Kick-off: beach cleaning machine

Resorts and coastal towns clean their sand with gangs and rakes, because tractor-drawn cleaners are too big to work between loungers and steps. We will build a battery-driven, radio-controlled robot that loosens the sand, sifts out the litter, keeps it on board and leaves the strip level.

Targets:
- At least 1,800 m² an hour on straight runs; loosens to 80 mm when asked.
- Keeps litter from 8 mm (cigarette ends) upward and takes in cans and bottles up to 75 mm thick.
- Holds 20 litres and 30 kg of stones and wet litter, with another 30 kg of sand passing through.
- Runs 3 hours on a 48 V supply at 1.6 kW average. The energy store comes out by hand, with no single lift over 25 kg.
- Empty mass 300 kg. Mean ground pressure no more than 15 kPa loaded. Climbs a 10° beach ramp loaded, not digging.
- At most 2.7 m long and 1.3 m wide, with everything attached; 1.05 m high in transport.
- In work, a warning light at least 1.1 m above the sand.
- Wipes out its own track marks.

One operator walks nearby, keeps people clear and needs a forward picture. All drives must stop on a press at the machine or the transmitter, or when radio contact is lost.

Expect salt spray, strong sun, wet abrasive sand, and the odd buried stone or root. Wearing parts and drives must be changeable in a simple workshop near the beach.

Volume is 20 machines a year. We are a general machine builder with our own machining, sheet-metal, welding and assembly shops. Outside suppliers cover castings, forgings, mouldings, printed parts, extrusions, gears, rubber, coatings and electronics.

**Design reasoning**

**What the sand asks for**

I start with weight, because sand punishes it. My tally of the machine comes to about 318 kg, still an estimate. With 30 kg of litter and 30 kg of sand aboard it is 378 kg, or 3.71 kN.

Four wheels of 400 x 150 mm, sunk 20 mm, each touch over about 174 mm. That gives 3,710 / (4 x 150 x 174) = 36 kPa, against a limit of 15. Two rubber tracks 180 mm wide with 912 mm on the ground give 3,710 / (2 x 180 x 912) = 11 kPa. I buy the tracks: 47 links at 60 mm pitch.

I take rolling resistance in soft sand as a fifth of the weight, 0.74 kN. A ten-tooth sprocket moves 600 mm a turn, so its pitch radius is 95.5 mm.

- **Level running:** 35 N m per sprocket.
- **10° ramp:** another 0.64 kN, so 66 N m each.
- **Turning on the spot:** with 0.6 side friction, about 90 N m.

A 1 kW motor with a 30:1 worm gearbox gives 70 N m rated and 150 peak at 85 rpm, or 3.1 km/h. The ramp sits just under the rating and a turn is well inside the peak. These sums leave out the drag of teeth and rake; on the level the rating leaves 2 x 35 / 0.0955 = 733 N for it. A spring brake holds the machine when power drops.

The gearbox rides on the 25 mm shaft, and a rubber-bushed torque arm stops it turning. Bolting it to the chassis would make chassis and track frame share one shaft line across a bolted joint. Counting only the 21 mm left beside a keyway, the shaft sees 16 x 150,000 / (π x 21³) = 82 MPa in torsion at peak.

**Getting litter off the beach**

A fixed scoop relies on the sand pushing itself up a slope, and it would heap up in front. A tined elevator puts long chains in the sand. I choose teeth, a short ramp at 22° and a rotor that sweeps the loosened layer up it.

Twelve teeth loosen the middle 500 mm, and two wings gather from 690 mm. At 3.06 km/h that is 2,110 m² an hour. The wings' outer ends meet the surface only when the teeth are about 33 mm deep. The ramp's edge then skims the surface, which is the normal working setting.

The intake swings from 80 mm above the ground to 100 below. A self-locking screw actuator moves it, rated 2.5 kN and 6 kN static. At full depth its lever is 190 mm. If the tracks stall against a root at their 3.1 kN peak, the teeth pull 285 mm below the pivot. With the intake's own weight the rod then holds about 5.2 kN, so it holds.

That load sizes the beam above it. A 40 mm square tube with 3 mm wall reaches about 200 MPa with its ends taken as hinged; on the same footing 2 mm would reach about 277, over the steel's 235. The other chassis tubes stay at 2 mm.

One tooth taking that whole pull bends at about 640 MPa, so the teeth are 8 mm wear steel, which yields at about 1,200, laser-cut and ground. Stainless would fold.

The rotor's combs are 10 mm rubber belting. They pass 5 mm over the ramp at 3.7 m/s and fold back over a bottle; 97 mm stays free under their steel. A 600 W gearmotor and a 2:1 chain give 20 N m, or 140 N at the tips. The chain runs in a closed case, since open chain and sand don't last together.

**Sifting under a low deck**

A drum screen has about a quarter of its wall working at once. To match the 0.294 m² of my slotted treads at 0.9 m length it must be 416 mm across. Standing above the bin's 286 mm lip, it would reach 702 mm, through the deck at 580 that carries the batteries. So I shake a flat tray.

The tray rises 15° to the bin and carries a 1 mm stainless screen with 6 mm slots, folded into 14 steps. The risers stop cans rolling back. It hangs on four leaning links and is driven by 20 mm cranks at 400 rpm, which gives 1.9 g across its floor, enough to throw litter. The links twist about 7°, so bonded rubber bushes serve and nothing slides in the sand.

With about 10 kg of tray and all 30 kg of sand moving together, the rods carry 40 x (36.3 + 6.9) m/s² / cos 15° = 1.79 kN, weight included. The crank torque then swings by 15 N m, and lifting the load adds up to 6. The gearmotor gives 8 N m rated and 16 peak, so a full screen needs the motor's own inertia to help. Whether that suffices, or the shaft needs a flywheel, is to be worked out before the test. Throwing the sand afresh each stroke takes only about 2 N m on average. Counterweights on the cranks take out part of the shaking force; the rest goes into the frame, whose welds are still to be worked out for fatigue.

The right crank is pressed on. The left one is clamped on a key, so that the gearmotor between them comes off its shaft without a press. Each crank carries up to 10.5 N m. Half of the M6 screw's 5 kN may go into closing the slit. The other half presses the 22 mm shaft with 5 kN, as the screw sits twice as far from the crank's solid side, and grips 0.12 x 5 x 22 = 13 N m.

The aluminium bin holds 402 x 458 x 126 mm, or 23 litres, below its lip. It drains through its floor and slides out through the rear door. Two windows in the right wall give a view of the sieve.

**Salt, sun and twenty machines a year**

At this volume tooling never pays, so nearly everything is laser-cut, folded, sawn or turned. The chassis and track frames are painted mild steel, because they are tube weldments with thick lugs. The intake and sieve are 316 stainless, because sand would strip paint there. The skin is bare aluminium, which scratches sooner, but in stainless it would weigh 27 kg more. Its stainless hinges, latches, clips and screws, and the stainless plate that stiffens the door, must be set in sealant, not yet in the model, so that salt water doesn't eat the aluminium under them.

The 280 track wheels a year are turned from acetal. Acetal grows in the sun and would let its bearings go loose, so they sit in a knurled aluminium hub pressed into each wheel. An M16 bolt pushes the idler out to tension the track.

**Power and wiring**

Two packs of 48 V 50 Ah hold 4.8 kWh, which is 3.0 hours at 1.6 kW. Together they give 200 A against 180 A of drive peaks. Each weighs 20 kg and lifts out from under the lid; one pack of the same energy would be 40. A 50 W solar panel on the lid only tops them up.

A sealed aluminium box holds the drivers and gives its heat to fins under the deck. Cables leave through glands, run through grommeted eyes under the cross tubes, and hang in free bows at the intake, lid and door. They end in plugs at the motors. Stop buttons, lid and door switches and the radio's stop contacts all open one safety relay, which drops the drive contactor and the actuator's relays. A pan-tilt camera on the nose gives the operator the picture.

**The strip behind**

A passive rake trails on two chains. Its blade is 1,150 mm wide against 1,070 over the tracks. The beacon stands on a telescopic mast on the door and drops 347 mm for transport.

**Putting it together, and getting back in**

The welded chassis takes the hood wheels and the shaker shaft first, then the track units, located by dowels. Sieve, intake, walls, hood, bin, door, deck, lid and nose follow. Then the tracks are levered on, and the rake is hooked on last. In service, with the bin out, a track gearmotor unplugs and leaves through the door, and so does the screen after three screws.

**Check against the brief**

The changes called for below aren't in the model that follows yet, and each of them holds up its release.

- **Area rate:** met by calculation, 2,110 m²/h on straights, if the motors keep full speed against teeth and rake. That, and whether rotor and sieve pass that much wet sand, is to be tested.
- **Depth:** the swing gives 100 mm, over the teeth's 500 mm and at slow travel only; the pull it takes is to be measured against the motors' rating.
- **Litter size:** 6 mm slots and 97 mm under the rotor, or 87 with a comb folded beneath. Met, though thin straws can slip through lengthwise.
- **Bin:** 23 litres, met. The 30 kg load is to be tested; full, the bin is a lift for two people, so emptying it with one operator is missed. It must become two bins side by side, 15 kg of litter in each. Two inner walls and a gap take 6 mm off the width and leave over 22 litres; how each bin is carried, and how its inner side clears the shaking tray, is to be worked out.
- **Run time:** 3.0 hours from new packs with no reserve, so ageing brings a miss: larger packs, still under 25 kg each, must be found and tested.
- **Heaviest energy lift:** 20 kg, met.
- **Empty mass:** missed, about 318 kg against 300, even with the skin in aluminium; in stainless it would be 345. Whether the buyer can take the 18 kg over, and what larger packs and the other changes add to it, is a question for him.
- **Ground pressure:** 11 kPa, met.
- **Ramp:** just under the motors' rating, to be tested in soft sand once the hood wheels clear its foot.
- **Size:** 2,428 long, 1,150 wide, 919 high lowered, met.
- **Warning light:** its base is at 1,175 mm, met.
- **Track marks:** covered by 40 mm a side; the finish is to be tested.
- **Stopping:** to be tested on every input. A contactor that welds shut would keep the drives live, so a second one in series must be added.
- **Forward picture:** the nose camera gives it; its radio range is to be tested.
- **Repairs:** met for teeth, combs, wheels, screen, track motors and rotor motor, which unbolt. Met for the shaker's gearmotor too, with more work: it comes out only with its shaft, after the intake and the sieve. Between two pressed cranks it would then need a press; the clamped one comes off with hand tools. Missed for the ramp, which the sand scours: it is welded in and must be bolted.
- **Salt and sun:** not shown. Paint and seals need a salt-spray test, and the heat in box and packs is to be worked out.

Beyond those, I see three weak spots, all open. The teeth have no trip, so a fast hit on rock goes into the frame. Buried stones are expected, so this need is missed: the tooth bar, now welded in, needs a spring trip. Its pivot and its setting, below the 3.1 kN pull for which the beam is sized, are to be worked out. Nothing senses people; that stays with the operator. A child can still run in front, and there the need is missed: a pressure-sensitive contact edge ahead of hood and tracks must open the safety relay. At 0.85 m/s each tenth of a second before the brakes bite is 85 mm, so the stopping distance is to be tested first and the edge's depth worked out from it. The hood wheels hang 15 mm above the track line, so they meet steps and kerbs first. They also meet the foot of a 10° ramp, which rises 75 mm in the 425 mm ahead of the first road wheels, so they must hang higher.

design.py (build123d, millimetres) builds the pieces and their assembly, and ends with product, the parts list, where each made piece names the folder of its shop programs. Its other words: bodies: what moves as one, the first standing still; joins: how the copies of a body hold; joints: a tree, each at 0 in the pose drawn; stops: copies that meet at the end of a range; loops: pins that close a linkage; couples: gears, screws, belts and cables; rolls: how it runs on the floor; cables: drawn only; order: each copy with the way it comes from, and how far; show: about six seconds of the product at work; along: threaded on before the wire is fixed; digs: goes into the ground; carries: the load of its use; yearly: how many are made in a year; spec: the ratings, loads, sizes and flows of such a product; drives: what moves each axis; tools: tool points with their payload. Part 1 of 6:

FILE: design.py
"""Tracked beach cleaning robot. x to its left, y to the rear, z up; the origin is on the floor under the front wall."""
from functools import cache
from math import acos, atan2, cos, degrees, dist, hypot, pi, radians, sin, sqrt, tan

from build123d import *


SIDES = (1, -1)  # left, right
LOW = (Align.CENTER, Align.CENTER, Align.MIN)
CLEAR = {3: 3.4, 4: 4.5, 5: 5.5, 6: 6.6, 8: 9, 10: 11, 12: 13.5}


def step(point, length, angle, across=0):
    """A point so far along a direction in a plane, and so far to the left of it."""
    a = radians(angle)
    return point[0] + length * cos(a) - across * sin(a), point[1] + length * sin(a) + across * cos(a)


def bearing_to(a, b):
    return degrees(atan2(b[1] - a[1], b[0] - a[0]))


def less(a, b):
    return a[0] - b[0], a[1] - b[1]


# Chassis of welded tube
HALF, LENGTH, SILL, SEAM = 340, 1450, 115, 580
TUBE, TUBE_WALL, THIN_WALL, FRONT_POST, RAIL_FRONT = 40, 3, 2, 60, -180
RAIL_X, INNER, RAIL_L = HALF - TUBE / 2, HALF - TUBE, LENGTH - 4
RAIL_END = (LENGTH + RAIL_L) / 2
LOW_Z, TOP_Z, POST_Z = SILL + TUBE / 2, SEAM - TUBE / 2, (SILL + SEAM) / 2
POST_LENGTH = SEAM - SILL - 2 * TUBE
POST_YS, REAR_POST_Y, REAR_CROSS_Y = (395, 665, 1080), LENGTH - TUBE / 2, 1429
MOUNT_YS, MOUNT_Z, MOUNT_W, MOUNT_H = (POST_YS[0], POST_YS[2]), 200, 116, 84
MOUNT_T, FLANGE_T, MOUNT_BOLTS, MOUNT_DOWEL, DOWEL = 8, 12, [(-42, -25), (42, -25)], (-42, 30), 8
RIVET_NUTS = {4: (6, 9), 5: (7, 10), 6: (9, 12)}  # thread: hole, length

# Skin
SKIN = 1.5
OUT, BACK = HALF + SKIN, LENGTH + SKIN
LID_GAP, SEAL_T, SEAL_W = 2, 3, 11.5  # foam, squeezed by a third
LID_Z, BROW, ROOF, BEVEL = SEAM + LID_GAP, 610, 775, 35
ROOF_FRONT, ROOF_REAR, NOSE_END, LID_START = 150, 730, 380, 383
NOSE_ANGLE = bearing_to((-SKIN, BROW), (ROOF_FRONT, ROOF))
LID_ANGLE = bearing_to((ROOF_REAR, ROOF), (BACK, BROW))
WALL_START, WALL_LOW, PANEL_LOW = 31, 113, 420
WRAP_Y, WRAP_ZS = 19, [POST_Z + k for k in (-165, -40, 40, 165)]
WALL_FRONT_SCREWS = [(46, POST_Z + k) for k in (-90, 90)]
WALL_MID_Z, WALL_REAR_ZS = 298, [POST_Z + k for k in (-120, 0, 120)]
WALL_SCREWS = [*WALL_FRONT_SCREWS, *((y, WALL_MID_Z) for y in POST_YS), *((REAR_POST_Y, z) for z in WALL_REAR_ZS)]
WINDOWS, WINDOW_Z, WINDOW_H, PANE_T, PANE_LAP = [(528, 204), (874, 348)], 452, 135, 2, 8
SIDE_STOP = (1320, 511)
BUTTON_Z, BUTTON_PITCH, METER_X, BUTTON_HOLE, METER_HOLE = 483, 65, 198, 22.4, 45.4
HOOD_HALF, HOOD_TOP, HOOD_LOW, HOOD_WAIST = 420, 418, 110, -68
HOOD_LINE = [(-110, HOOD_TOP), (-295, 213), (-295, 137), (-261, HOOD_LOW)]
CASTOR_X, CASTOR_Y, CASTOR_Z, CASTOR_D, CASTOR_TOP = 367, -150, 55, 80, SILL - 8
CASTOR_HOLES = [(x, y) for x in (-17, 17) for y in (-30, 30)]
DISPLAY_X, DISPLAY_S, DISPLAY_W, DISPLAY_H = 197, 115, 193, 138
CAMERA_S, CAMERA_OUT, BALL_S, CAMERA_HOLES = 152, 95, -60, [(x, y) for x in (-37, 37) for y in (-30, 30)]
LAMP_Y, LAMP_SCREW, LAMP_SEAT, CAMERA_FOOT = 258, 45, 12, 10
HOOD_STUD, LIP_STUD, MAST_STUD = (-60, 196), (-260, 597), (45, 298)  # single screws on the hood, the lid's lip and the mast
FLAG_AT, FLAG_TOP = (280, 168), 875
HINGE_R, HINGE_HOLE_X = 5, 22
LID_HINGE_YS, LID_HINGE, DOOR_HINGE_ZS, DOOR_HINGE = (520, 1165), 100, (195, 500), 80
LID_AXIS, DOOR_AXIS = (OUT + HINGE_R, SEAM + LID_GAP / 2), (1 - INNER, BACK + HINGE_R)
LATCH_YS, LATCH_SPAN, LATCH_PIN = (430, 1385), 26, (8, 545)
LATCH_SCREW_YS = [y + s * LATCH_SPAN / 2 for y in LATCH_YS for s in SIDES]
LID_KNOBS = [(482, 630), (1290, 622)]
SOLAR_W, SOLAR_L, SOLAR_S, SOLAR_T = 545, 610, 312, 1.5
SOLAR_SCREWS = [(x, y) for x in (-262, 262) for y in (-295, 0, 295)]
HANDLE_SPAN, HANDLE_S = 120, 285
DOOR_T, DOOR_HALF, DOOR_TOP, DOUBLER_T = SKIN, INNER - 2, SEAM - 2, 4
LOCK_AT, LOCK_CAM_Y = (243, 385), LENGTH - TUBE - 1
HOLDER_X, HOLDER_D, HOLDER_LOW, HOLDER_L, HOLDER_STRAP_ZS, HOLDER_SPAN = 180, 80, 150, 188, (184, 291), 108
MAST_X, MAST_Y, MAST_D, MAST_TOP_D = -195, 1497, 50, 40
MAST_LOW, MAST_L, MAST_TOP_LOW, MAST_TOP_L = 264, 466, 700, 450
MAST_CLAMP_ZS, CLAMP_H, CLAMP_SCREW_XS, CLAMP_EAR_X, CLAMP_EAR = (326, 505), 32, (-18, 18), -43, 10
COLLAR_Z, COLLAR_H, HEAD_Z, HEAD_H = 700, 63, 1110, 65
PEG_Z = 15

# Track units
TRACK_X, TRACK_W, TRACK_PITCH, TRACK_LINKS, TRACK_WINDOW = 445, 180, 60, 47, 24
BELT_T, CLEAT_H, CORD, HORN_H, HORN_IN, HORN_OUT = 12, 13, 5.5, 20, 13, 24
WHEEL_D, WHEEL_W, WHEEL_GROOVE, WHEEL_CORE, WHEEL_DISH, WHEEL_HUB = 136, 96, 52, 63, 5, 53
WHEEL_Z = WHEEL_D / 2 + BELT_T + CLEAT_H
WHEEL_YS = [275 + 228 * k for k in range(5)]
CHANNEL_T, CHANNEL_IN, CHANNEL_LOW, CHANNEL_TOP, CHANNEL_ENDS = 3, 50, 65, 170, (332, 1130)
PEDESTAL_H, GUIDE, GUIDE_YS, SLIDER, SLIDER_END, TENSION = 60, 50, (348, 562), 40, 500, 40
GUIDE_WALL, GUIDE_CAP_T, SPACER_BORE = 4.5, 20, 26
IDLER = (224, CHANNEL_TOP + PEDESTAL_H + GUIDE / 2)
CARRIER = (782, IDLER[1])
FORK_T, FORK_BACK = 6, GUIDE_YS[0] - TENSION
SPROCKET, SPROCKET_TEETH, SPROCKET_R, SPROCKET_T = (1284, 233), 10, 90, 15
CHEEK_IN, CHEEK_T, BLOCK, BLOCK_Y, BLOCK_BOLT = 17, 8, 60, 1056, 16
SPROCKET_HUB_D, SPROCKET_HUB_L = 42, 2 * (CHEEK_IN + CHEEK_T + 2)  # it fills the room between the bearings
EYE_YS, EYE_X = (379, 1110), 38
SHAFT_D, KEY_W, KEY_H, KEY_SEAT, KEY_TOP = 25, 8, 7, 4, 15.8  # DIN 6885 key 8 x 7
UCF_HOLES = [(x, y) for x in (-35, 35) for y in (-35, 35)]  # UCF205
UFL_HOLES, UNIT_FLANGE, UNIT_DEPTH = [(-49.5, 0), (49.5, 0)], 13, 36  # UCFL205
GEAR_X, GEAR_W, GEAR_SPIGOT, WORM_OFFSET = 326, 112, 80, 63  # worm gearbox size 063
GEAR_HOLES = [step((0, 0), 47.5, 45 + 90 * k) for k in range(4)]
SLEEVE_L, SPACER_L = GEAR_W - 10, TRACK_X - CHEEK_IN - CHEEK_T - UNIT_DEPTH - GEAR_X
# Each gearbox rides on its shaft, and a rubber-bushed torque arm keeps it from turning
TORQUE_ARM, TORQUE_ANGLE, TORQUE_T, TORQUE_BUSH, TORQUE_LUG_T = 150, 45, 4, (-15, 5), 8
TORQUE_EYE = step(SPROCKET, TORQUE_ARM, TORQUE_ANGLE)
POWER_THREAD, SIGNAL_THREAD, SOCKET_L, PLUG_L = 23, 12, 10, 46  # round connectors M23 and M12
DRIVE_SHAFT_L, DRIVE_SHAFT_X = 285, GEAR_X - SLEEVE_L
DRIVE_KEYS = [(52, 70), (TRACK_X - DRIVE_SHAFT_X, 50)]

# Intake
PIVOT, LIFT_RANGE, RAMP_ANGLE, RAMP_HALF, RAMP_T, RAMP_DROP = (250, 185), (-10.8, 15.7), 22, 260, 2, -20
PIVOT_SEAT, PIVOT_BOSS_D, PIVOT_FACE, PIVOT_HOLE, TOOTH_LAND = 23, 36, INNER - 2.5, 34, 1
RAMP_ENDS, TIP_U, TOOTH_L, TOOTH_W, TOOTH_T, TOOTH_BEVEL = (-365, 10), -440, 150, 26, 8, 20
TOOTH_XS, TOOTH_BOLT_US, BAR_U, BAR_W, BAR_T = [43 * (k - 5.5) for k in range(12)], (-335, -305), -320, 55, 12
PLATE_T, PLATE_FRONT, WING_TOP = 4, -155, 110
PLATE_LOW = [(PLATE_FRONT, 10), (-95, 10), (285, 161), (285, 208)]
PLATE_TOP, MOTOR_EAR = [(-60, 290), (PLATE_FRONT, 130)], [(218, 400), (218, 455), (100, 455)]
RAMP_SLOT_US, RAMP_SLOT, RAMP_SLOT_PITCH, RAMP_SLOTS = (-180, -72), (6, 98), 12, 29
VANE_ENDS, VANE_T, VANE_H, VANE_OVER = ((RAMP_HALF - 1.5, -170), (186, RAMP_ENDS[1])), 2, 70, 25
ROTOR, ROTOR_R, ROTOR_HALF, DISC_R, DISC_T, DISC_XS = (-25, 212), 143, 215, 46, 3, (-200, 0, 200)
COMB_T, COMB_ROOT, COMB_WIDE, COMB_SLIT, FINGERS, COMB_BAR, COMB_STRIP = 10, 20, 70, 100, 12, (30, 3), (20, 2)
COMB_SCREWS = [(70 * (k - 2.5), 37) for k in range(6)]
ROTOR_SHAFT = (-RAMP_HALF, 290)
LIFT_TUBE, LIFT_TUBE_D, ROD_PIN, BASE_PIN, LUG_IN, LUG_T = (138, 303), 48, (110, 340), (POST_YS[0], 505), 14, 6
ACTUATOR_ANGLE = bearing_to(BASE_PIN, ROD_PIN)
CHAIN_PITCH, CHAIN_ROLLER, CHAIN_X, TOOTH_FACE, HUB_L = 12.7, 8.5, 23, 7.2, 20  # ISO 606 08B-1
SMALL_TEETH, BIG_TEETH, CHAIN_LINKS, CHAIN_CENTRES, CHAIN_ANGLE = 15, 30, 64, 261.8, 45
ROTOR_MOTOR = step(ROTOR, CHAIN_CENTRES, CHAIN_ANGLE)
MOTOR_SPIGOT, MOTOR_HOLES = 50, [step((0, 0), 50, 45 + 90 * k) for k in range(4)]
TAKE_UP = (-2, 6)  # the chain is set by sliding its motor in slots, whose screws lie clear of it
CASE_SIZE, CASE_T, CASE_RIM, GUARD_POSTS = (405, 148, 25), 1, 3, (95, 175)  # a closed, greased chain case
CASE_MID, GUARD_POST_L = (CASE_SIZE[0] - CASE_SIZE[1]) / 2, 29

# Sieve and shaker
TRAY_AT, TRAY_ANGLE, TRAY_L, TRAY_HALF, TRAY_H, TRAY_T, TRAY_LEDGE, TRAY_LIP = (240, 114), 15, 905, 193, 90, 1.5, 20, 30
TRAY_TUBE_D, TRAY_TUBE_WALL, TRAY_BOSS_L = 25, 2.5, 8
TRAY_CHEEK_T, TRAY_CHEEK_END = 2, [(20, -32), (50, 10), (50, 45)]  # its corners, past the link tube and over the tray's floor
LINK_SS, ROD_S, LINK_L, LINK_LEAN, ROD_L, ROD_ANGLE, THROW = (274, 554), 330, 160, 45, 370, 60, 20
# At 400 rpm the links throw the tray at 1.9 g across its floor. Litter hops from step to step, and the risers keep what is round from rolling back.
LINK_X, ROD_X, LINK_T, SHOULDER, EYE_WASHER_T, CRANK_WASHER_T = 272, 205, 10, 15, 2.5, 3
BUSH_D, BUSH_L, BUSH_CORE, BUSH_SLEEVE, BUSH_SEAT, ROD_SEAT = 25, 16, 15, 18, 24.95, 31.97  # bonded rubber bushes twist by 7 degrees, and nothing slides in the sand
LINK_LOWS = [step(TRAY_AT, s, TRAY_ANGLE, -TRAY_TUBE_D / 2) for s in LINK_SS]
LINK_TOPS = [step(p, LINK_L, 90 + LINK_LEAN) for p in LINK_LOWS]
ROD_LOW = step(TRAY_AT, ROD_S, TRAY_ANGLE, -TRAY_TUBE_D / 2)
CRANK_PIN = step(ROD_LOW, ROD_L, ROD_ANGLE)
SHAKER = step(CRANK_PIN, 0, ROD_ANGLE, -THROW)
CRANK_T, CRANK_W, CRANK_BORE, CRANK_DOWEL, WEIGHT_R, WEIGHT_ANGLE = 20, 50, 22, 6, 68, 65
CRANK_X = ROD_X - LINK_T / 2 - 1 - CRANK_T
CRANK_SCREW = (12, 18)  # where the head of the left crank's clamping screw sits
SHAKER_GEAR_W, SHAKER_SPIGOT, SHAKER_WORM, SHAKER_TILT, SHAKER_ARM, SHAKER_KEY = 92, 70, 50, 15, 100, 70  # worm gearbox size 050
SHAKER_GEAR_HOLES = [step((0, 0), 42.5, 45 + 90 * k) for k in range(4)]
SHAKER_EYE = step(SHAKER, -SHAKER_ARM, SHAKER_TILT)
HANGER_X = SHAKER_GEAR_W / 2 + SPACER_L + UNIT_DEPTH
SCREEN_HALF, SCREEN_T, SLOT_W, SLOT_L, SLOT_PITCH, SLOTS = 188.5, 1, 6, 44, 10, 34
TREAD, RISER, TREADS, FIRST_CREST, FIRST_TREAD, LAST_RISER = 60, 30, 14, 36, 40, 60
TREAD_ANGLE = bearing_to((0, 0), (TREAD, RISER))
VALLEY = TRAY_T + SCREEN_T * (2 - sin(radians(TREAD_ANGLE)) - cos(radians(TREAD_ANGLE)))  # its rounded folds rest on the tray's ledges
CRESTS = [(FIRST_CREST + k * hypot(TREAD, RISER), VALLEY + TREAD * sin(radians(TREAD_ANGLE))) for k in range(TREADS)]
SCREEN_SCREW_XS, SCREEN_SCREW_DROP, STRIP_H, WEDGE_S, WEDGE_L, WEDGE_ANGLE, CLIP_T = (-130, 0, 130), 48, 30, 120, 30, 20, 6
BIN_HALF, BIN_YS, BIN_LOW, BIN_TOP, BIN_LIP, BIN_T, BIN_GRIP_Z = 203, (950, 1412), 158, 410, 286, 2, 310
HAND_HOLE, HAND_HOLE_Z, RUNNER, RUNNER_Z = (110, 34), 374, 8, 181
BIN_RAIL_T, BIN_RAIL_W, BIN_RAIL_L, BIN_RAIL_TAB, BIN_LEAD_IN = 3, 30, 490, 78, 22

# Deck and electrics
DECK_T, DECK_HALF, DECK_YS, DECK_SCREW_YS = 2, 329, (11, LENGTH - 11), (700, 1070, 1400)
DECK_Z = SEAM + DECK_T
NOSE_SCREW_YS, NOSE_TAB_T = (70, 393), 4  # the nose slides back under four screw heads; the rear two, which lie under the lid, clamp it
BATTERY, BATTERY_X, BATTERY_Y, STRAP_T, STRAP_SCREW_X = (286, 230, 178), 143, 541, 3, 316
FOAM_T, FOAM_FITTED = 6, 4
PLUG_Z, PLUG_SCREWS, PLUG_POLES = 150, (-18, 18), (-22, 22)
BOX, BOX_AT, BOX_T, BOX_PLATE_T = (600, 300, 110), 872, 1.5, 5
BOX_SCREWS = [(x, y) for x in (-272, 272) for y in (-90, 90)]
# Plate, floor, deck and two heat sinks are screwed together with thermal paste; the fins hang in the open air over the sieve.
SINK, SINK_AT, SINK_BASE, SINK_SCREWS = (150, 140, 30), (185, 42), 6, [(x, y) for x in (-40, 40) for y in (-38, 58)]
SINK_HOLES = [(s * SINK_AT[0] + x, SINK_AT[1] + y) for s in SIDES for x, y in SINK_SCREWS]
PAN, PAN_STUDS = (470, 96, 72), [(s * 1.5 * BUTTON_PITCH, z) for s in SIDES for z in (-22, 22)]  # it seals the backs of the buttons and meters
PAN_Y, PAN_GLAND_XS = PAN[2] + FOAM_FITTED, (-2 * BUTTON_PITCH, 0)
COVER_SCREWS, COVER_SCREW_DROP = [(s, y) for s in SIDES for y in (-90, 90)], 14
ROW_Y, MODULE_L, MODULE_EAR, MODULE_EAR_T, GLAND_Y = 53, 78, 45, 3.5, 126
MODULES = {  # name: places, row, width, height
    "Track driver": ((185, -185), 1, 140, 42), "Brush driver": ((70, -70), 1, 62, 34), "Contactor": ((0,), 1, 52, 55),
    "Safety relay": ((-110,), -1, 45, 42), "Receiver": ((-62,), -1, 32, 16), "Fuse block": ((-16,), -1, 44, 34),
    "Plus bar": ((25,), -1, 22, 24), "Minus bar": ((60,), -1, 22, 24), "Converter": ((125,), -1, 70, 32), "Solar charger": ((210,), -1, 66, 26)}
BOARD, BOARD_AT, BOARD_HOLES, STANDOFF = (110, 84, 1.6), (-200, -ROW_Y), [(x, y) for x in (-50, 0, 50) for y in (-37, 37)], 10
POWER_GLANDS = {"left power": (270, 1), "right power": (-270, 1)}  # M20, the others M16
FLOOR_GLANDS = {"left signal": (120, 1), "side stop": (20, 1), "beacon": (-30, 1), "right signal": (-120, 1), "display": (270, -1), "rotor": (240, -1), "key": (98, -1),
                "shaker": (65, -1), "actuator": (-65, -1), "panel": (-98, -1), "nose": (-240, -1)}
CABLE_Z, FRONT_CABLES, REAR_CABLES = 527, ("display", "rotor", "key", "panel", "nose"), ("side stop", "beacon")
CABLE_EYES = [(FLOOR_GLANDS[name][0], y) for y, names in zip(POST_YS, (FRONT_CABLES, (*FRONT_CABLES, "shaker", "actuator"), REAR_CABLES)) for name in names]
WALL_GLANDS = {**{f"{hand} {pole}": (s * BATTERY_X + x, -1) for hand, s in zip(("left", "right"), SIDES) for pole, x in zip(("plus", "minus"), PLUG_POLES)},
               "solar": (235, 1), "aerial": (200, 1), "lid switch": (-235, 1)}
WALL_GLAND_Z = 36
BOARD_PLUGS = {"24 V": (-14, -35), "actuator": (22, -35), "nose": (-32, -35), "CAN": (-30, 36), "beacon": (-13, 36), "safety": (24, 36), "receiver": (47, 15)}
NOSE_GROMMETS, JUNCTION_AT = [(FLOOR_GLANDS[name][0], 300) for name in ("nose", "display")], (0, 250)
LID_SWITCH_Y, DOOR_SWITCH, SWITCH_SCREWS = 1150, (1420, 480), (-22, 22)
STRUT_Y, STRUT_BASE, STRUT_TOP, STRUT_SCREWS = 400, (-170, 607), (240, 742), [(-181, 362), (-159, 362)]
STRUT_T, STRUT_LONGEST, RIB_DEPTH, RIB_LEG, STIFFENER = 4, 655, 22, 45, (20, 3)
STRUT_FACE = STRUT_Y + 6 + STRUT_T
STRUT_ANGLE = bearing_to(STRUT_BASE, STRUT_TOP)

# Rake
TOW_X, TOW_EYE, TOW_HOLE, TOW_WIRE, TOW_PITCH, TOW_LINKS, TOW_ANGLE = 240, (1430, 97), 12, 5, 35, 11, -7  # DIN 763 chain
TOW_SLACK = (TOW_HOLE - TOW_WIRE) / 2 - 0.9
RAKE_EYE = step(TOW_EYE, TOW_LINKS * TOW_PITCH + TOW_WIRE + 2 * TOW_SLACK, TOW_ANGLE)
DRAWBAR, DRAWBAR_D = (RAKE_EYE[0] + 55, RAKE_EYE[1]), 25
RAKE_POST_X, RAKE_POST_D, RAKE_POST_TOP, SKID_T, ARM_Z, ARM_T = 465, 38, 170, 3, 92, 5
BLADE_Y, BLADE_HALF, BLADE_H, BLADE_T, BLADE_PITCH, BLADE_TOOTH = 2130, 575, 128, 2, 50, 28
SLEEVE_D, ARM_X = 14, RAKE_POST_X + RAKE_POST_D / 2 + 1
RAKE_POST_HOLES, BACKBAR_D = [(DRAWBAR[1], DRAWBAR_D), (ARM_Z, SLEEVE_D)], 30
BACKBAR = (BLADE_Y - BLADE_T - BACKBAR_D / 2, 108)


# ---------------------------------------------------------------- places and shared features

def side(s, x, y, z, turn=0):
    """Z points outward on side s, X along the robot, turned up by so much."""
    return Plane((s * x, y, z), (0, cos(radians(turn)), sin(radians(turn))), (s, 0, 0)).location


def inward(s, x, y, z, turn=0):
    return side(-s, -x, y, z, turn)


def upright(s, x, t, y=0, z=0, turn=0):
    """A side plate that lies from x to x + t on side s, with X along the robot and Y up."""
    return side(1, x if s > 0 else -x - t, y, z, turn)


def lengthwise(x, y, z):
    """Z points to the rear and X to the left."""
    return Plane((x, y, z), (1, 0, 0), (0, 1, 0)).location


def forward(x, y, z):
    return Plane((x, y, z), (1, 0, 0), (0, -1, 0)).location


def downward(x, y, z):
    return Location((x, y, z), (180, 0, 0))


NOSE_FACE = Location((0, -SKIN, BROW), (NOSE_ANGLE, 0, 0))
LID_FACE = Location((0, ROOF_REAR, ROOF), (LID_ANGLE, 0, 0))
RAMP = Location((0, *PIVOT), (RAMP_ANGLE, 0, 0)) * Pos(0, 0, RAMP_DROP)
TRAY = Location((0, *TRAY_AT), (TRAY_ANGLE, 0, 0))
IN_BOX = Pos(0, BOX_AT, DECK_Z)


def bevel_face(s, y):
    return Location((s * (OUT - BEVEL / 2), y, ROOF - BEVEL / 2), (0, s * 45, 0))


def drills(places, d, depth=8, above=None):
    """Drills that go so deep into the face at each place."""
    above = depth if above is None else above
    return [place * Pos(0, 0, -depth) * Solid.make_cylinder(d / 2, depth + above) for place in places]


def bent(plane, path, t, r=None):
    """Sheet of thickness t, folded about the plane's normal with inside radius r.
    path: (u, v, w0, w1) for each corner of one face, and how far the sheet reaches there along the normal. The metal lies left of it."""
    r, legs = r or t, [[path[0], path[1]]]
    for corner in path[2:]:
        if abs(sin(radians(bearing_to(*legs[-1][-2:]) - bearing_to(legs[-1][-1], corner)))) < 1e-6:
            legs[-1].append(corner)
        else:
            legs.append([legs[-1][-1], corner])
    ways = [bearing_to(leg[0], leg[-1]) for leg in legs]
    turns = [0, *((b - a + 180) % 360 - 180 for a, b in zip(ways, ways[1:])), 0]
    backs = [(r + t * (turn > 0)) * tan(radians(abs(turn)) / 2) for turn in turns]
    flats = []
    for k, leg in enumerate(legs):
        rows = [(dist(leg[0][:2], c[:2]), c[2], c[3]) for c in leg]
        for end, near, back in ((0, 1, backs[k]), (-1, -2, backs[k + 1])):
            rows[end] = tuple(a + (b - a) * back / abs(rows[near][0] - rows[end][0]) for a, b in zip(rows[end], rows[near]))
        flats.append(rows)
    with BuildPart() as sheet:
        for k, (leg, way, rows) in enumerate(zip(legs, ways, flats)):
            along, left = (plane.x_dir * u + plane.y_dir * v for u, v in (step((0, 0), 1, way), step((0, 0), 0, way, 1)))
            with BuildSketch(Plane(plane.from_local_coords(leg[0][:2]), along, left)):
                Polygon(*[(s, -w1) for s, _, w1 in rows], *[(s, -w0) for s, w0, _ in rows[::-1]], align=None)
            extrude(amount=t)
            if turn := turns[k + 1]:
                w0, w1 = max(rows[-1][1], flats[k + 1][0][1]), min(rows[-1][2], flats[k + 1][0][2])
                centre = step(leg[0], rows[-1][0], way, r + t if turn > 0 else -r)
                start = way - 90 if turn > 0 else way + 90
                with BuildSketch(plane.offset(w0)):
                    with BuildLine():
                        arcs = [ThreePointArc(*(step(centre, radius, start + turn * f) for f in (0, 0.5, 1))) for radius in (r, r + t)]
                        for end in (0, 1):
                            Line(arcs[0] @ end, arcs[1] @ end)
                    make_face()
                extrude(amount=w1 - w0, dir=plane.z_dir)
    return sheet.part


def box_tube(w, h, wall, length):
    """Cold-formed hollow section along Z, about its middle."""
    with BuildPart() as tube:
        with BuildSketch():
            RectangleRounded(w, h, 2 * wall)
            RectangleRounded(w - 2 * wall, h - 2 * wall, wall, mode=Mode.SUBTRACT)
        extrude(amount=length / 2, both=True)
    return tube.part


def ring(d, bore, length):
    with BuildPart() as tube:
        with BuildSketch():
            Circle(d / 2)
            Circle(bore / 2, mode=Mode.SUBTRACT)
        extrude(amount=length)
    return tube.part


def turned(*profile):
    """A solid of revolution about Z from its half section, given as (diameter, z)."""
    with BuildPart() as piece:
        with BuildSketch(Plane.XZ):
            Polygon(*[(d / 2, z) for d, z in profile], align=None)
        revolve(axis=Axis.Z)
    return piece.part


def plate(outline, t, holes=(), corner=3):
    """A flat piece with rounded corners; holes: (places, diameter)."""
    with BuildPart() as piece:
        with BuildSketch() as face:
            Polygon(*outline, align=None)
            if corner:
                fillet(face.vertices(), corner)
            for places, d in holes:
                with Locations(*places):
                    Circle(d / 2, mode=Mode.SUBTRACT)
        extrude(amount=t, dir=(0, 0, 1))
    return piece.part


def oblong(w, h, x=0, y=0):
    return [(x - w / 2, y - h / 2), (x + w / 2, y - h / 2), (x + w / 2, y + h / 2), (x - w / 2, y + h / 2)]


def folded_box(w, d, h, t):  # the corners are welded tight; here they stand 0.2 open
    """Floor and four walls from one blank."""
    r = 2 * t
    back = r + t + 1
    with BuildPart() as tub:
        for plane, half, span, gap in ((Plane.XZ, w / 2, d / 2, t + 0.2), (Plane.YZ, d / 2, w / 2, 0)):
            leg = [(h, span - gap), (back + 4, span - gap), (back + 1, span - back), (0, span - back)]
            add(bent(plane, [(u, z, -e, e) for u, rows in ((-half, leg), (half, leg[::-1])) for z, e in rows], t, r))
    return tub.part


def foam_frame(w, d, rim):
    with BuildPart() as gasket:
        with BuildSketch():
            RectangleRounded(w, d, 3)
            RectangleRounded(w - 2 * rim, d - 2 * rim, 3, mode=Mode.SUBTRACT)
        extrude(amount=FOAM_T)
    return gasket.part


def keyed_shaft(length, keys):
    """Bright bar along Z with chamfered ends and keyways (middle, length) toward X."""
    with BuildPart() as shaft:
        Cylinder(SHAFT_D / 2, length, align=LOW)
        chamfer(shaft.edges().filter_by(GeomType.CIRCLE), 1)
        for middle, key in keys:
            with BuildSketch(Plane((SHAFT_D / 2 - KEY_SEAT, 0, middle), (0, 0, 1), (1, 0, 0))):
                SlotOverall(key, KEY_W)
            extrude(amount=KEY_H, mode=Mode.SUBTRACT)
    return shaft.part


def loop_runs(wheels):
    """The straight runs (from, to, direction) of a band that goes anticlockwise round wheels (centre, radius)."""
    runs = []
    for (a, ra), (b, rb) in zip(wheels, wheels[1:] + wheels[:1]):
        way = bearing_to(a, b) + 90 - degrees(acos((ra - rb) / dist(a, b)))
        runs.append((step(a, 0, way, -ra), step(b, 0, way, -rb), way))
    return runs


def loop_face(wheels, grow):
    wheels = [(centre, r + grow) for centre, r in wheels]
    runs = loop_runs(wheels)
    with BuildSketch() as face:
        with BuildLine():
            for (start, end, way), (then, _, next_way), (centre, r) in zip(runs, runs[1:] + runs[:1], wheels[1:] + wheels[:1]):
                Line(start, end)
                ThreePointArc(end, step(centre, 0, way + (next_way - way) % 360 / 2, -r), then)
        make_face()
    return face.sketch


def loop_places(wheels, count, first=0):
    """Evenly spaced places round such a band, from where it leaves the first wheel: X along it, Y inward."""
    runs, parts, places = loop_runs(wheels), [], []
    for (start, end, way), (_, _, next_way), (centre, r) in zip(runs, runs[1:] + runs[:1], wheels[1:] + wheels[:1]):
        parts += [(dist(start, end), start, way, 0), (r * radians((next_way - way) % 360), centre, way, r)]
    for k in range(count):
        s = (k + first) % count * sum(part[0] for part in parts) / count
        for length, point, way, r in parts:
            if s <= length:
                way += degrees(s / r) if r else 0
                places.append(Location(step(point, 0, way, -r) if r else step(point, s, way), way))
                break
            s -= length
    return places


# ---------------------------------------------------------------- standard parts

ACROSS = {3: 5.5, 4: 7, 5: 8, 6: 10, 8: 13, 10: 16, 12: 18, 16: 24, 20: 30}
NUT_H = {4: 3.2, 5: 4.7, 6: 5.2, 8: 6.8, 10: 8.4, 12: 10.8, 16: 14.8}
LOCK_NUT_H = {4: 5, 5: 6.2, 6: 7, 8: 9.2, 10: 11.4}


@cache
def hex_bolt(d, length):
    with BuildPart() as bolt:
        with BuildSketch():
            RegularPolygon(ACROSS[d] / 2, 6, major_radius=False)
        extrude(amount={6: 4, 8: 5.3, 10: 6.4, 12: 7.5, 16: 10}[d])
        with Locations((0, 0, -length)):
            Cylinder(d / 2, length, align=LOW)
    return bolt.part


def flange_screw(d, length):
    with BuildPart() as screw:
        add(Pos(0, 0, 2) * hex_bolt(d, length + 2))
        add(turned((0, 0), (2 * d + 2, 0), (2 * d + 2, 1), (ACROSS[d] - 1, 2.2), (0, 2.2)))
    return screw.part


def socket_screw(across, depth, *profile):
    with BuildPart() as screw:
        add(turned(*profile))
        with BuildSketch(Plane.XY.offset(profile[-1][1])):
            RegularPolygon(across / 2, 6, major_radius=False)
        extrude(amount=-depth, mode=Mode.SUBTRACT)
    return screw.part


@cache
def button_screw(d, length):
    head, high, key = {3: (5.7, 1.65, 2), 4: (7.6, 2.2, 2.5), 5: (9.5, 2.75, 3), 6: (10.5, 3.3, 4), 8: (14, 4.4, 5)}[d]
    return socket_screw(key, high / 2, (0, -length), (d, -length), (d, 0), (head, 0), (head, high * 0.2), (head * 0.8, high * 0.7), (head * 0.5, high), (0, high))


@cache
def cap_screw(d, length):
    head = {3: 5.5, 4: 7, 5: 8.5, 6: 10, 8: 13}[d]
    return socket_screw(head / 2, d / 2, (0, -length), (d, -length), (d, 0), (head, 0), (head, d), (0, d))


@cache
def set_screw(d, length):
    return socket_screw(d / 2, d / 2, (0, -length), (d, -length), (d, 0), (0, 0))


SHOULDER_SCREWS = {8: (6, 11, 13, 5.5), 12: (10, 16, 18, 8), 20: (16, 22, 30, 14)}  # ISO 7379: thread, its length, head, its height


@cache
def shoulder_screw(d, length):
    thread, tip, head, high = SHOULDER_SCREWS[d]
    d -= 0.03  # f9
    return socket_screw(d / 2, high / 2, (0, -length - tip), (thread, -length - tip), (thread, -length), (d, -length), (d, 0), (head, 0), (head, high), (0, high))


@cache
def nut(d, lock=False, high=None):
    with BuildPart() as piece:
        with BuildSketch():
            RegularPolygon(ACROSS[d] / 2, 6, major_radius=False)
        extrude(amount=high or NUT_H[d])
        if lock:
            Cylinder(ACROSS[d] * 0.45, LOCK_NUT_H[d], align=LOW)
        Cylinder(d / 2, 4 * d, mode=Mode.SUBTRACT)
    return piece.part


@cache
def wing_nut():
    with BuildPart() as piece:
        Cone(8, 6.5, 10.4, align=LOW)
        with BuildSketch(Plane.XZ):
            Polygon((-7, 3.7), (7, 3.7), (20, 16), (17, 20.8), (11, 20.8), (5, 10), (-5, 10), (-11, 20.8), (-17, 20.8), (-20, 16), align=None)
        extrude(amount=1.6, both=True)
        Cylinder(4, 50, mode=Mode.SUBTRACT)
    return piece.part


@cache
def dowel(d, length):
    return turned((0, 0), (0.8 * d, 0), (d, 0.1 * d), (d, length - 0.1 * d), (0.8 * d, length), (0, length))


@cache
def clinch_nut():
    return turned((6, -0.9), (8.7, -0.9), (8.7, 0), (11, 0), (11, 4), (6, 4))


@cache
def rivet_nut(d):  # its flush head and the bulge that setting raises are left off
    hole, length = RIVET_NUTS[d]
    return turned((d + 0.5, 0), (hole, 0), (hole, -length), (d, -length), (d, d + 1 - length), (d + 0.5, d + 1 - length))


@cache
def eye_bolt():
    with BuildPart() as bolt:  # DIN 580 M10
        add(turned((0, -17), (10, -17), (10, 0), (25, 0), (25, 4), (16, 9), (0, 9)))
        with Locations(Location((0, 0, 22.5), (0, 90, 0))):
            Torus(17.5, 5)
    return bolt.part


@cache
def knob(d, length, across):
    return turned((0, -length), (d, -length), (d, 0), (across * 0.5, 0), (across * 0.5, across * 0.2), (across, across * 0.35), (across, across * 0.6), (across * 0.8, across * 0.7), (0, across * 0.7))


@cache
def key(length):
    with BuildPart() as piece:
        with BuildSketch(Plane((SHAFT_D / 2 - KEY_SEAT, 0, 0), (0, 0, 1), (1, 0, 0))):
            SlotOverall(length, KEY_W)
        extrude(amount=KEY_H)
    return piece.part


@cache
def gland(d):
    bore, dome, across = {16: (10.4, 21.2, 19), 20: (13.4, 25.2, 24)}[d]
    with BuildPart() as piece:  # pitch 1.5
        add(turned((bore, -8), (d, -8), (d, 0), (d - 0.8, 0), (d - 0.8, 5.5), (dome, 5.5), (dome, 20), (d - 0.8, 25), (bore, 25)))
        with BuildSketch():
            RegularPolygon(across / 2, 6, major_radius=False)
            Circle(bore / 2, mode=Mode.SUBTRACT)
        extrude(amount=3.5)
    return piece.part


@cache
def flange_housing(bolts):
    holes = UCF_HOLES if bolts == 4 else UFL_HOLES
    with BuildPart() as housing:
        with BuildSketch():
            if bolts == 4:
                RectangleRounded(95, 95, 12)
            else:
                for end in holes:
                    add(loop_face([((0, 0), 34), (end, 15)], 0))
            with Locations(*holes):
                Circle(6, mode=Mode.SUBTRACT)
        extrude(amount=UNIT_FLANGE)
        Cylinder(33, 27, align=LOW)
        add(turned((0, 0), (44, 0), (44, 8), (52, 8), (52, 24), (44, 24), (44, 27), (0, 27)), mode=Mode.SUBTRACT)
    return housing.part


COLLAR_SCREWS = [Rot(0, 0, turn) * side(1, SHAFT_D / 2 + 6, 0, UNIT_DEPTH - 4.5) for turn in (45, 135)]


@cache
def flange_insert():
    with BuildPart() as insert:
        add(turned((SHAFT_D, 2), (34, 2), (34, 8.05), (51.9, 8.05), (51.9, 23.95), (34, 23.95), (34, UNIT_DEPTH), (SHAFT_D, UNIT_DEPTH)))
        add(drills(COLLAR_SCREWS, 6, 8), mode=Mode.SUBTRACT)
    return insert.part


def hollow_output(length):
    with BuildPart() as sleeve:
        with BuildSketch():
            Circle(19.95)
            Circle(SHAFT_D / 2, mode=Mode.SUBTRACT)
            Rectangle(KEY_TOP, KEY_W, align=(Align.MIN, Align.CENTER), mode=Mode.SUBTRACT)
        extrude(amount=-length)
    return sleeve.part


def torque_arm(centres, spigot, holes):
    """It lies on the gearbox's face at z = 0, and its rubber bush stands toward the gearbox."""
    r, (low, high) = hypot(*holes[0]), TORQUE_BUSH
    with BuildPart() as arm:
        with BuildSketch():
            add(loop_face([((0, 0), r + 9), ((centres, 0), 18)], 0))
            Circle(spigot / 2 + 0.15, mode=Mode.SUBTRACT)
            with PolarLocations(r, 8):
                Circle(CLEAR[8] / 2, mode=Mode.SUBTRACT)
        extrude(amount=TORQUE_T)
        add(Pos(centres, 0) * turned((0, low), (20, low), (20, low + 2), (36, low + 2), (36, 1), (20, 1), (20, high), (0, high)))
        add(drills([Pos(centres, 0)], 10.2, 20), mode=Mode.SUBTRACT)
    return arm.part


def round_socket(d):
    """It stands out of a motor's case from z = 0."""
    return turned((0, -10), (d + 4, -10), (d + 4, 0), (d, 0), (d, SOCKET_L), (0, SOCKET_L))


def round_plug(d):
    return turned((0, SOCKET_L + 1), (d, SOCKET_L + 1), (d, 0), (d + 4, 0), (d + 4, 16), (d + 1, 18), (d + 1, PLUG_L - 10), (d - 4, PLUG_L), (0, PLUG_L))


def pitch_radius(teeth):
    return CHAIN_PITCH / 2 / sin(pi / teeth)


def hub_radius(teeth):
    return min(pitch_radius(teeth) - 8, 28)


@cache
def chain_wheel(teeth, bore):
    r = pitch_radius(teeth)
    with BuildPart() as wheel:
        with BuildSketch(Plane.XY.offset(-TOOTH_FACE / 2)):
            Circle(r + 3.5)
            with PolarLocations(r, teeth):
                Circle(CHAIN_ROLLER / 2 + 0.3, mode=Mode.SUBTRACT)
                Polygon((-1.5, -4), (5, -6.3), (5, 6.3), (-1.5, 4), align=None, mode=Mode.SUBTRACT)
        extrude(amount=TOOTH_FACE)
        with Locations((0, 0, TOOTH_FACE / 2 - HUB_L)):
            Cylinder(hub_radius(teeth), HUB_L, align=LOW)
        with BuildSketch():
            Circle(bore / 2)
            Rectangle(*((KEY_TOP, KEY_W) if bore == SHAFT_D else (12.8, 6)), align=(Align.MIN, Align.CENTER))
        extrude(amount=HUB_L, both=True, mode=Mode.SUBTRACT)
        add(drills([Location((0, hub_radius(teeth), -10), (-90, 0, 0))], 6, hub_radius(teeth)), mode=Mode.SUBTRACT)
    return wheel.part


def chain_wheels(driver, follower, teeth):
    return [(driver, pitch_radius(SMALL_TEETH)), (follower, pitch_radius(teeth))]


def motor_slots(at, driven):
    """Slots for a motor's spigot and screws, along the line of its chain."""
    way = bearing_to(driven, at)
    with BuildSketch() as slots:
        with Locations(step(at, sum(TAKE_UP) / 2, way)):
            SlotCenterToCenter(TAKE_UP[1] - TAKE_UP[0], MOTOR_SPIGOT + 0.4, rotation=way)
            with Locations(*MOTOR_HOLES):
                SlotCenterToCenter(TAKE_UP[1] - TAKE_UP[0], CLEAR[6], rotation=way)
    return slots.sketch


def gap_angle(wheels, links, which):
    """Where a roller of the chain lies on that wheel."""
    centre, r = wheels[which]
    rollers = [tuple(place.position)[:2] for place in loop_places(wheels, links)]
    return bearing_to(centre, min(rollers, key=lambda p: (round(abs(dist(p, centre) - r), 3), -dist(p, wheels[1 - which][0]))))


ROTOR_CHAIN = chain_wheels(ROTOR_MOTOR, ROTOR, BIG_TEETH), CHAIN_LINKS


def roller_chain(wheels, links):
    with BuildPart() as chain:
        for z in (-6, 4):
            with BuildSketch(Plane.XY.offset(z)):
                add(loop_face(wheels, 5.5))
                add(loop_face(wheels, -5.5), mode=Mode.SUBTRACT)
            extrude(amount=2)
        with Locations(*loop_places(wheels, links)):
            Cylinder(CHAIN_ROLLER / 2, 14)
    return chain.part


# ---------------------------------------------------------------- chassis

def hinge_holes(length):
    return [k * (length / 2 - 15) for k in (-1, 0, 1)]


def drilled_tube(w, length, faces):
    """Box tube along Z with holes for rivet nuts in one wall each: (turn of that wall from +X, across, along, thread)."""
    with BuildPart() as tube:
        add(box_tube(TUBE, w, THIN_WALL, length))
        for turn, across, along, d in faces:
            add(drills([Rot(0, 0, turn) * side(1, TUBE / 2, across, along)], RIVET_NUTS[d][0], 2 * THIN_WALL), mode=Mode.SUBTRACT)
    return tube.part


def upper_rail(s):
    out, top = (0 if s > 0 else 180), 270
    holes = [(out, 0, y, 4) for y in LATCH_SCREW_YS] + [(out, 0, WRAP_Y, 6)]
    holes += [(top, 0, y, 6) for y in NOSE_SCREW_YS + DECK_SCREW_YS] + [(top, s * (STRAP_SCREW_X - RAIL_X), BATTERY_Y, 6)]
    if s > 0:
        holes += [(out, TOP_Z - LID_AXIS[1] + HINGE_HOLE_X, y + k, 5) for y in LID_HINGE_YS for k in hinge_holes(LID_HINGE)]
    else:
        holes += [(top, 0, LID_SWITCH_Y + k, 4) for k in SWITCH_SCREWS]
    return drilled_tube(TUBE, RAIL_L, [(turn, across, y - LENGTH / 2, d) for turn, across, y, d in holes])


def make_lower_rail():
    return box_tube(TUBE, TUBE, THIN_WALL, RAIL_END - RAIL_FRONT)


def tube_plug(w, h):  # its ribs are left off
    with BuildPart() as plug:
        add(plate(oblong(w - 1, h - 1), 1.5, corner=2 * THIN_WALL))
        add(Pos(0, 0, -12) * plate(oblong(w - 2 * THIN_WALL + 0.06, h - 2 * THIN_WALL + 0.06), 12, corner=THIN_WALL))
    return plug.part


def make_castor_pad():
    inner, outer = INNER - 4 - CASTOR_X, CASTOR_X - HALF
    return plate([(inner, -28), (-outer, -40), (outer, -40), (outer, 40), (-outer, 40), (inner, 28)], SILL - CASTOR_TOP, [(CASTOR_HOLES, 6)])


def make_left_upper_rail():
    return upper_rail(1)


def make_right_upper_rail():
    return upper_rail(-1)


def make_front_post():
    screws = [*((WRAP_Y, z) for z in WRAP_ZS), *WALL_FRONT_SCREWS]
    return drilled_tube(FRONT_POST, POST_LENGTH, [(0, y - FRONT_POST / 2, z - POST_Z, 6) for y, z in screws])


def make_middle_post():
    return drilled_tube(TUBE, POST_LENGTH, [(0, 0, WALL_MID_Z - POST_Z, 6)])


def make_lock_post():
    switch = [(180, REAR_POST_Y - DOOR_SWITCH[0], DOOR_SWITCH[1] + k - POST_Z, 4) for k in SWITCH_SCREWS]
    return drilled_tube(TUBE, POST_LENGTH, switch + [(0, 0, z - POST_Z, 6) for z in WALL_REAR_ZS])


def make_hinge_post():
    hinge = [(90, HINGE_HOLE_X - DOOR_AXIS[0] - RAIL_X, z + k - POST_Z, 5) for z in DOOR_HINGE_ZS for k in hinge_holes(DOOR_HINGE)]
    return drilled_tube(TUBE, POST_LENGTH, hinge + [(180, 0, z - POST_Z, 6) for z in WALL_REAR_ZS])


def make_cross_tube():
    return box_tube(TUBE, TUBE, THIN_WALL, 2 * INNER)


def make_lift_beam():
    return box_tube(TUBE, TUBE, TUBE_WALL, 2 * INNER)


def make_cable_eye():
    return plate(oblong(28, 2 * (SEAM - TUBE - CABLE_Z)), DECK_T, [([(0, 0)], 16)])


def make_track_mount():  # the rear dowel stands in the round hole, the front one in the slot
    with BuildPart() as mount:
        add(plate(oblong(MOUNT_W, MOUNT_H), MOUNT_T, [(MOUNT_BOLTS, 14.5), ([MOUNT_DOWEL], DOWEL + 0.05)], 6))
        with BuildSketch(), Locations((-MOUNT_DOWEL[0], MOUNT_DOWEL[1])):
            SlotCenterToCenter(5, DOWEL + 0.2)
        extrude(amount=MOUNT_T, mode=Mode.SUBTRACT)
    return mount.part


def make_torque_lug():
    rear = LENGTH - TUBE - TORQUE_EYE[0]
    return plate([(-15, -15), (rear, -28), (rear, 28), (-15, 15)], TORQUE_LUG_T, [([(0, 0)], 10)])


def make_pivot_lug():
    low = SILL + TUBE - PIVOT[1]
    return plate([(-42, low), (42, low), (20, 25), (-20, 25)], 20, [([(0, 0)], PIVOT_SEAT)], 6)


def make_link_boss():
    length = INNER - LINK_X - BUSH_SLEEVE / 2
    return turned((10, 0), (30, 0), (30, length - 1), (28, length), (10, length))


def make_actuator_hanger():
    top = SEAM - TUBE - BASE_PIN[1]
    return plate([(-16, -16), (16, -16), (16, top), (-16, top)], LUG_T, [([(0, 0)], 12.3)], 6)


def make_shaft_hanger():  # it spans two cross tubes, and wraps the corner of the one beside the shaft
    top, front, rear = SEAM - TUBE - SHAKER[1], POST_YS[1] - TUBE / 2 - SHAKER[0], POST_YS[2] + TUBE / 2 - SHAKER[0]
    line = [(-68, -38), (68, -38), (100, 0), (rear, top - 20), (rear, top), (70, top), (25, top + 35), (front + TUBE, top + 35), (front + TUBE, top), (front, top), (front, 10)]
    with BuildPart() as piece:
        add(plate(line, PLATE_T, [(UFL_HOLES, CLEAR[10])]))
        with BuildSketch():
            add(loop_face([((0, 0), 15), ((0, -60), 15)], 0))
        extrude(amount=PLATE_T, mode=Mode.SUBTRACT)
    return piece.part


def make_shaker_lug():
    top = SEAM - TUBE - SHAKER_EYE[1]
    return plate([(-14, -14), (14, -14), (14, top), (-14, top)], TORQUE_LUG_T, [([(0, 0)], 10)])


def make_bin_rail():  # x = 0 is the bin's side; a tab at each end hooks over the bin's runner, and its tapered lip leads the bin in
    half, web, top = BIN_RAIL_L / 2, BIN_RAIL_W / 2 + 3 * BIN_RAIL_T, RUNNER_Z + RUNNER + 1 - BIN_LOW + 2 * BIN_RAIL_T
    with BuildPart() as rail:
        add(plate(oblong(BIN_RAIL_W, BIN_RAIL_L), BIN_RAIL_T, corner=0))
        for start in (-half, half - BIN_RAIL_TAB):
            path = [(0, 0, 0), (web, 0, 0), (web, top, 0), (RUNNER + 3, top, 0), (1, top, BIN_LEAD_IN)]
            add(bent(Plane.XZ, [(x, z, start + taper, start + BIN_RAIL_TAB - taper) for x, z, taper in path], BIN_RAIL_T))
    return rail.part


def make_bin_stop():
    return plate(oblong(2 * BIN_HALF + 8, 25), 3)


def make_tow_lug():
    top = SILL - TOW_EYE[1]
    return plate([(-12, -13), (12, -13), (16, top), (-16, top)], 5, [([(0, 0)], TOW_HOLE)], 4)


# ---------------------------------------------------------------- track units

def make_track_channel():
    first, last, out = WHEEL_YS[0], WHEEL_YS[-1], CHANNEL_IN + CHANNEL_T
    leg = [(CHANNEL_LOW, first - 12, last + 12), (WHEEL_Z - 14, first - 25, last + 25), (WHEEL_Z + 10, first - 25, last + 25), (CHANNEL_TOP, *CHANNEL_ENDS)]
    with BuildPart() as channel:
        add(bent(Plane.XZ, [(x, z, -y1, -y0) for x, rows in ((out, leg), (-out, leg[::-1])) for z, y0, y1 in rows], CHANNEL_T))
        add(drills([side(1, 0, y, WHEEL_Z) for y in WHEEL_YS], CLEAR[10], out), mode=Mode.SUBTRACT)
        add(drills([Pos(s * EYE_X, y, CHANNEL_TOP) for y in EYE_YS for s in SIDES], CLEAR[10]), mode=Mode.SUBTRACT)
    return channel.part


WHEEL_SEAT = WHEEL_W / 2 - WHEEL_DISH - 14  # the floor of each bearing seat


def make_track_wheel():
    edge, dish, groove, bore = WHEEL_W / 2, WHEEL_W / 2 - WHEEL_DISH, WHEEL_GROOVE / 2, WHEEL_HUB - 0.08
    half = [(WHEEL_CORE, groove), (WHEEL_D, groove), (WHEEL_D, edge - 2), (WHEEL_D - 4, edge), (WHEEL_D - 18, edge), (WHEEL_D - 24, dish), (bore + 2, dish), (bore, dish - 1)]
    return turned(*half, *[(d, -z) for d, z in half[::-1]])


def make_wheel_hub():  # it keeps both bearings tight in the sun, and its knurl bites into the wheel
    end = WHEEL_W / 2 - WHEEL_DISH
    half = [(WHEEL_HUB, end - 1), (WHEEL_HUB - 2, end), (48, end), (46.97, end - 0.5), (46.97, WHEEL_SEAT), (44, WHEEL_SEAT)]
    return turned(*half, *[(d, -z) for d, z in half[::-1]])


def make_wheel_axle():
    half = [(25, WHEEL_SEAT), (20.01, WHEEL_SEAT), (20.01, CHANNEL_IN - 1), (18, CHANNEL_IN)]
    with BuildPart() as axle:
        add(turned(*half, (0, CHANNEL_IN), (0, -CHANNEL_IN), *[(d, -z) for d, z in half[::-1]]))
        add(drills([Pos(0, 0, CHANNEL_IN), downward(0, 0, -CHANNEL_IN)], 10, 28), mode=Mode.SUBTRACT)
    return axle.part


def make_axle_collar():  # it retains the bearing and keeps sand off its seal
    length = CHANNEL_IN - WHEEL_SEAT - 14 - 0.2
    return turned((20.2, 0), (27, 0), (27, 1), (55, 1), (55, length), (20.2, length))


def make_pedestal():
    return box_tube(GUIDE, PEDESTAL_H, THIN_WALL, GUIDE_YS[1] - GUIDE_YS[0])


def make_tension_guide():
    return box_tube(GUIDE, GUIDE, GUIDE_WALL, GUIDE_YS[1] - GUIDE_YS[0])


def make_guide_cap():
    return plate(oblong(GUIDE, GUIDE), GUIDE_CAP_T, [([(0, 0)], 16)], 9)


def make_slider():
    return box_tube(SLIDER, SLIDER, TUBE_WALL, SLIDER_END - FORK_BACK)


def make_slider_cap():
    return plate(oblong(SLIDER - 3, SLIDER - 3), 6, corner=5)

def wheel_fork(t, reach, width, r):
    """A U that stands on its back at z = 0 and holds an axle at that reach."""
    out = CHANNEL_IN + t
    leg = [(reach + 22, width / 2 - 13), (reach + 9, width / 2), (0, width / 2)]
    with BuildPart() as fork:
        add(bent(Plane.XZ, [(x, z, -w, w) for x, rows in ((-out, leg), (out, leg[::-1])) for z, w in rows], t, r))
        add(drills([side(1, 0, 0, reach)], CLEAR[10], out), mode=Mode.SUBTRACT)
    return fork.part


def make_idler_fork():
    return wheel_fork(FORK_T, FORK_BACK - IDLER[0], GUIDE, 8)


def make_carrier_bracket():
    return wheel_fork(CHANNEL_T, CARRIER[1] - CHANNEL_TOP, 46, CHANNEL_T)


def make_track_beam():
    return box_tube(TUBE, PEDESTAL_H, TUBE_WALL, TRACK_X - GUIDE / 2 - HALF - MOUNT_T - FLANGE_T)


def make_track_flange():  # it is open inside the beam
    with BuildPart() as flange:
        add(plate(oblong(MOUNT_W, MOUNT_H), FLANGE_T, [(MOUNT_BOLTS, 12), ([MOUNT_DOWEL], DOWEL - 0.02)], 6))
        with BuildSketch():
            RectangleRounded(TUBE - 10, PEDESTAL_H - 10, 6)
        extrude(amount=FLANGE_T, mode=Mode.SUBTRACT)
    return flange.part


BLOCK_BOLTS = [(BLOCK_Y + y, CHANNEL_TOP + BLOCK / 2 + z) for y in (-BLOCK_BOLT, BLOCK_BOLT) for z in (-BLOCK_BOLT, BLOCK_BOLT)]


def sprocket_cheek(bolts):
    low, front = CHANNEL_TOP - SPROCKET[1], BLOCK_Y - BLOCK / 2 - 8 - SPROCKET[0]
    line = [(front, low), (-75, low), (-50, -50), (50, -50), (50, 50), (-150, 50), (front, 4)]
    return plate(line, CHEEK_T, [([(0, 0)], SPROCKET_HUB_D + 4), (UCF_HOLES, 10), *bolts], 12)


def make_inner_cheek():
    with BuildPart() as cheek:
        add(sprocket_cheek([]))
        with BuildSketch(), Locations((-120, -5)):
            RectangleRounded(90, 60, 20)
        extrude(amount=CHEEK_T, mode=Mode.SUBTRACT)
    return cheek.part


def make_outer_cheek():
    return sprocket_cheek([([less(p, SPROCKET) for p in BLOCK_BOLTS], CLEAR[8])])


def make_cheek_block():
    with BuildPart() as block:
        Box(BLOCK, BLOCK, 2 * CHEEK_IN, align=LOW)
        with Locations((0, 0, 2 * CHEEK_IN)), GridLocations(2 * BLOCK_BOLT, 2 * BLOCK_BOLT, 2, 2):
            Hole(4)
        with Locations((0, 0, 2 * CHEEK_IN)):
            Hole(10)
    return block.part


def make_sprocket():
    with BuildPart() as sprocket:
        with BuildSketch():
            Circle(SPROCKET_R)
            with PolarLocations(0, SPROCKET_TEETH):
                Polygon((SPROCKET_R - 3, -13), (SPROCKET_R + 14, -6), (SPROCKET_R + 14, 6), (SPROCKET_R - 3, 13), align=None)
            with PolarLocations(55, 5):
                Circle(20, mode=Mode.SUBTRACT)
            Circle(SPROCKET_HUB_D / 2 + 0.1, mode=Mode.SUBTRACT)
        extrude(amount=SPROCKET_T / 2, both=True)
    return sprocket.part


def make_sprocket_hub():
    with BuildPart() as hub:
        with BuildSketch():
            Circle(SPROCKET_HUB_D / 2)
            Circle(SHAFT_D / 2, mode=Mode.SUBTRACT)
            Rectangle(KEY_TOP, KEY_W, align=(Align.MIN, Align.CENTER), mode=Mode.SUBTRACT)
        extrude(amount=SPROCKET_HUB_L / 2, both=True)
    return hub.part
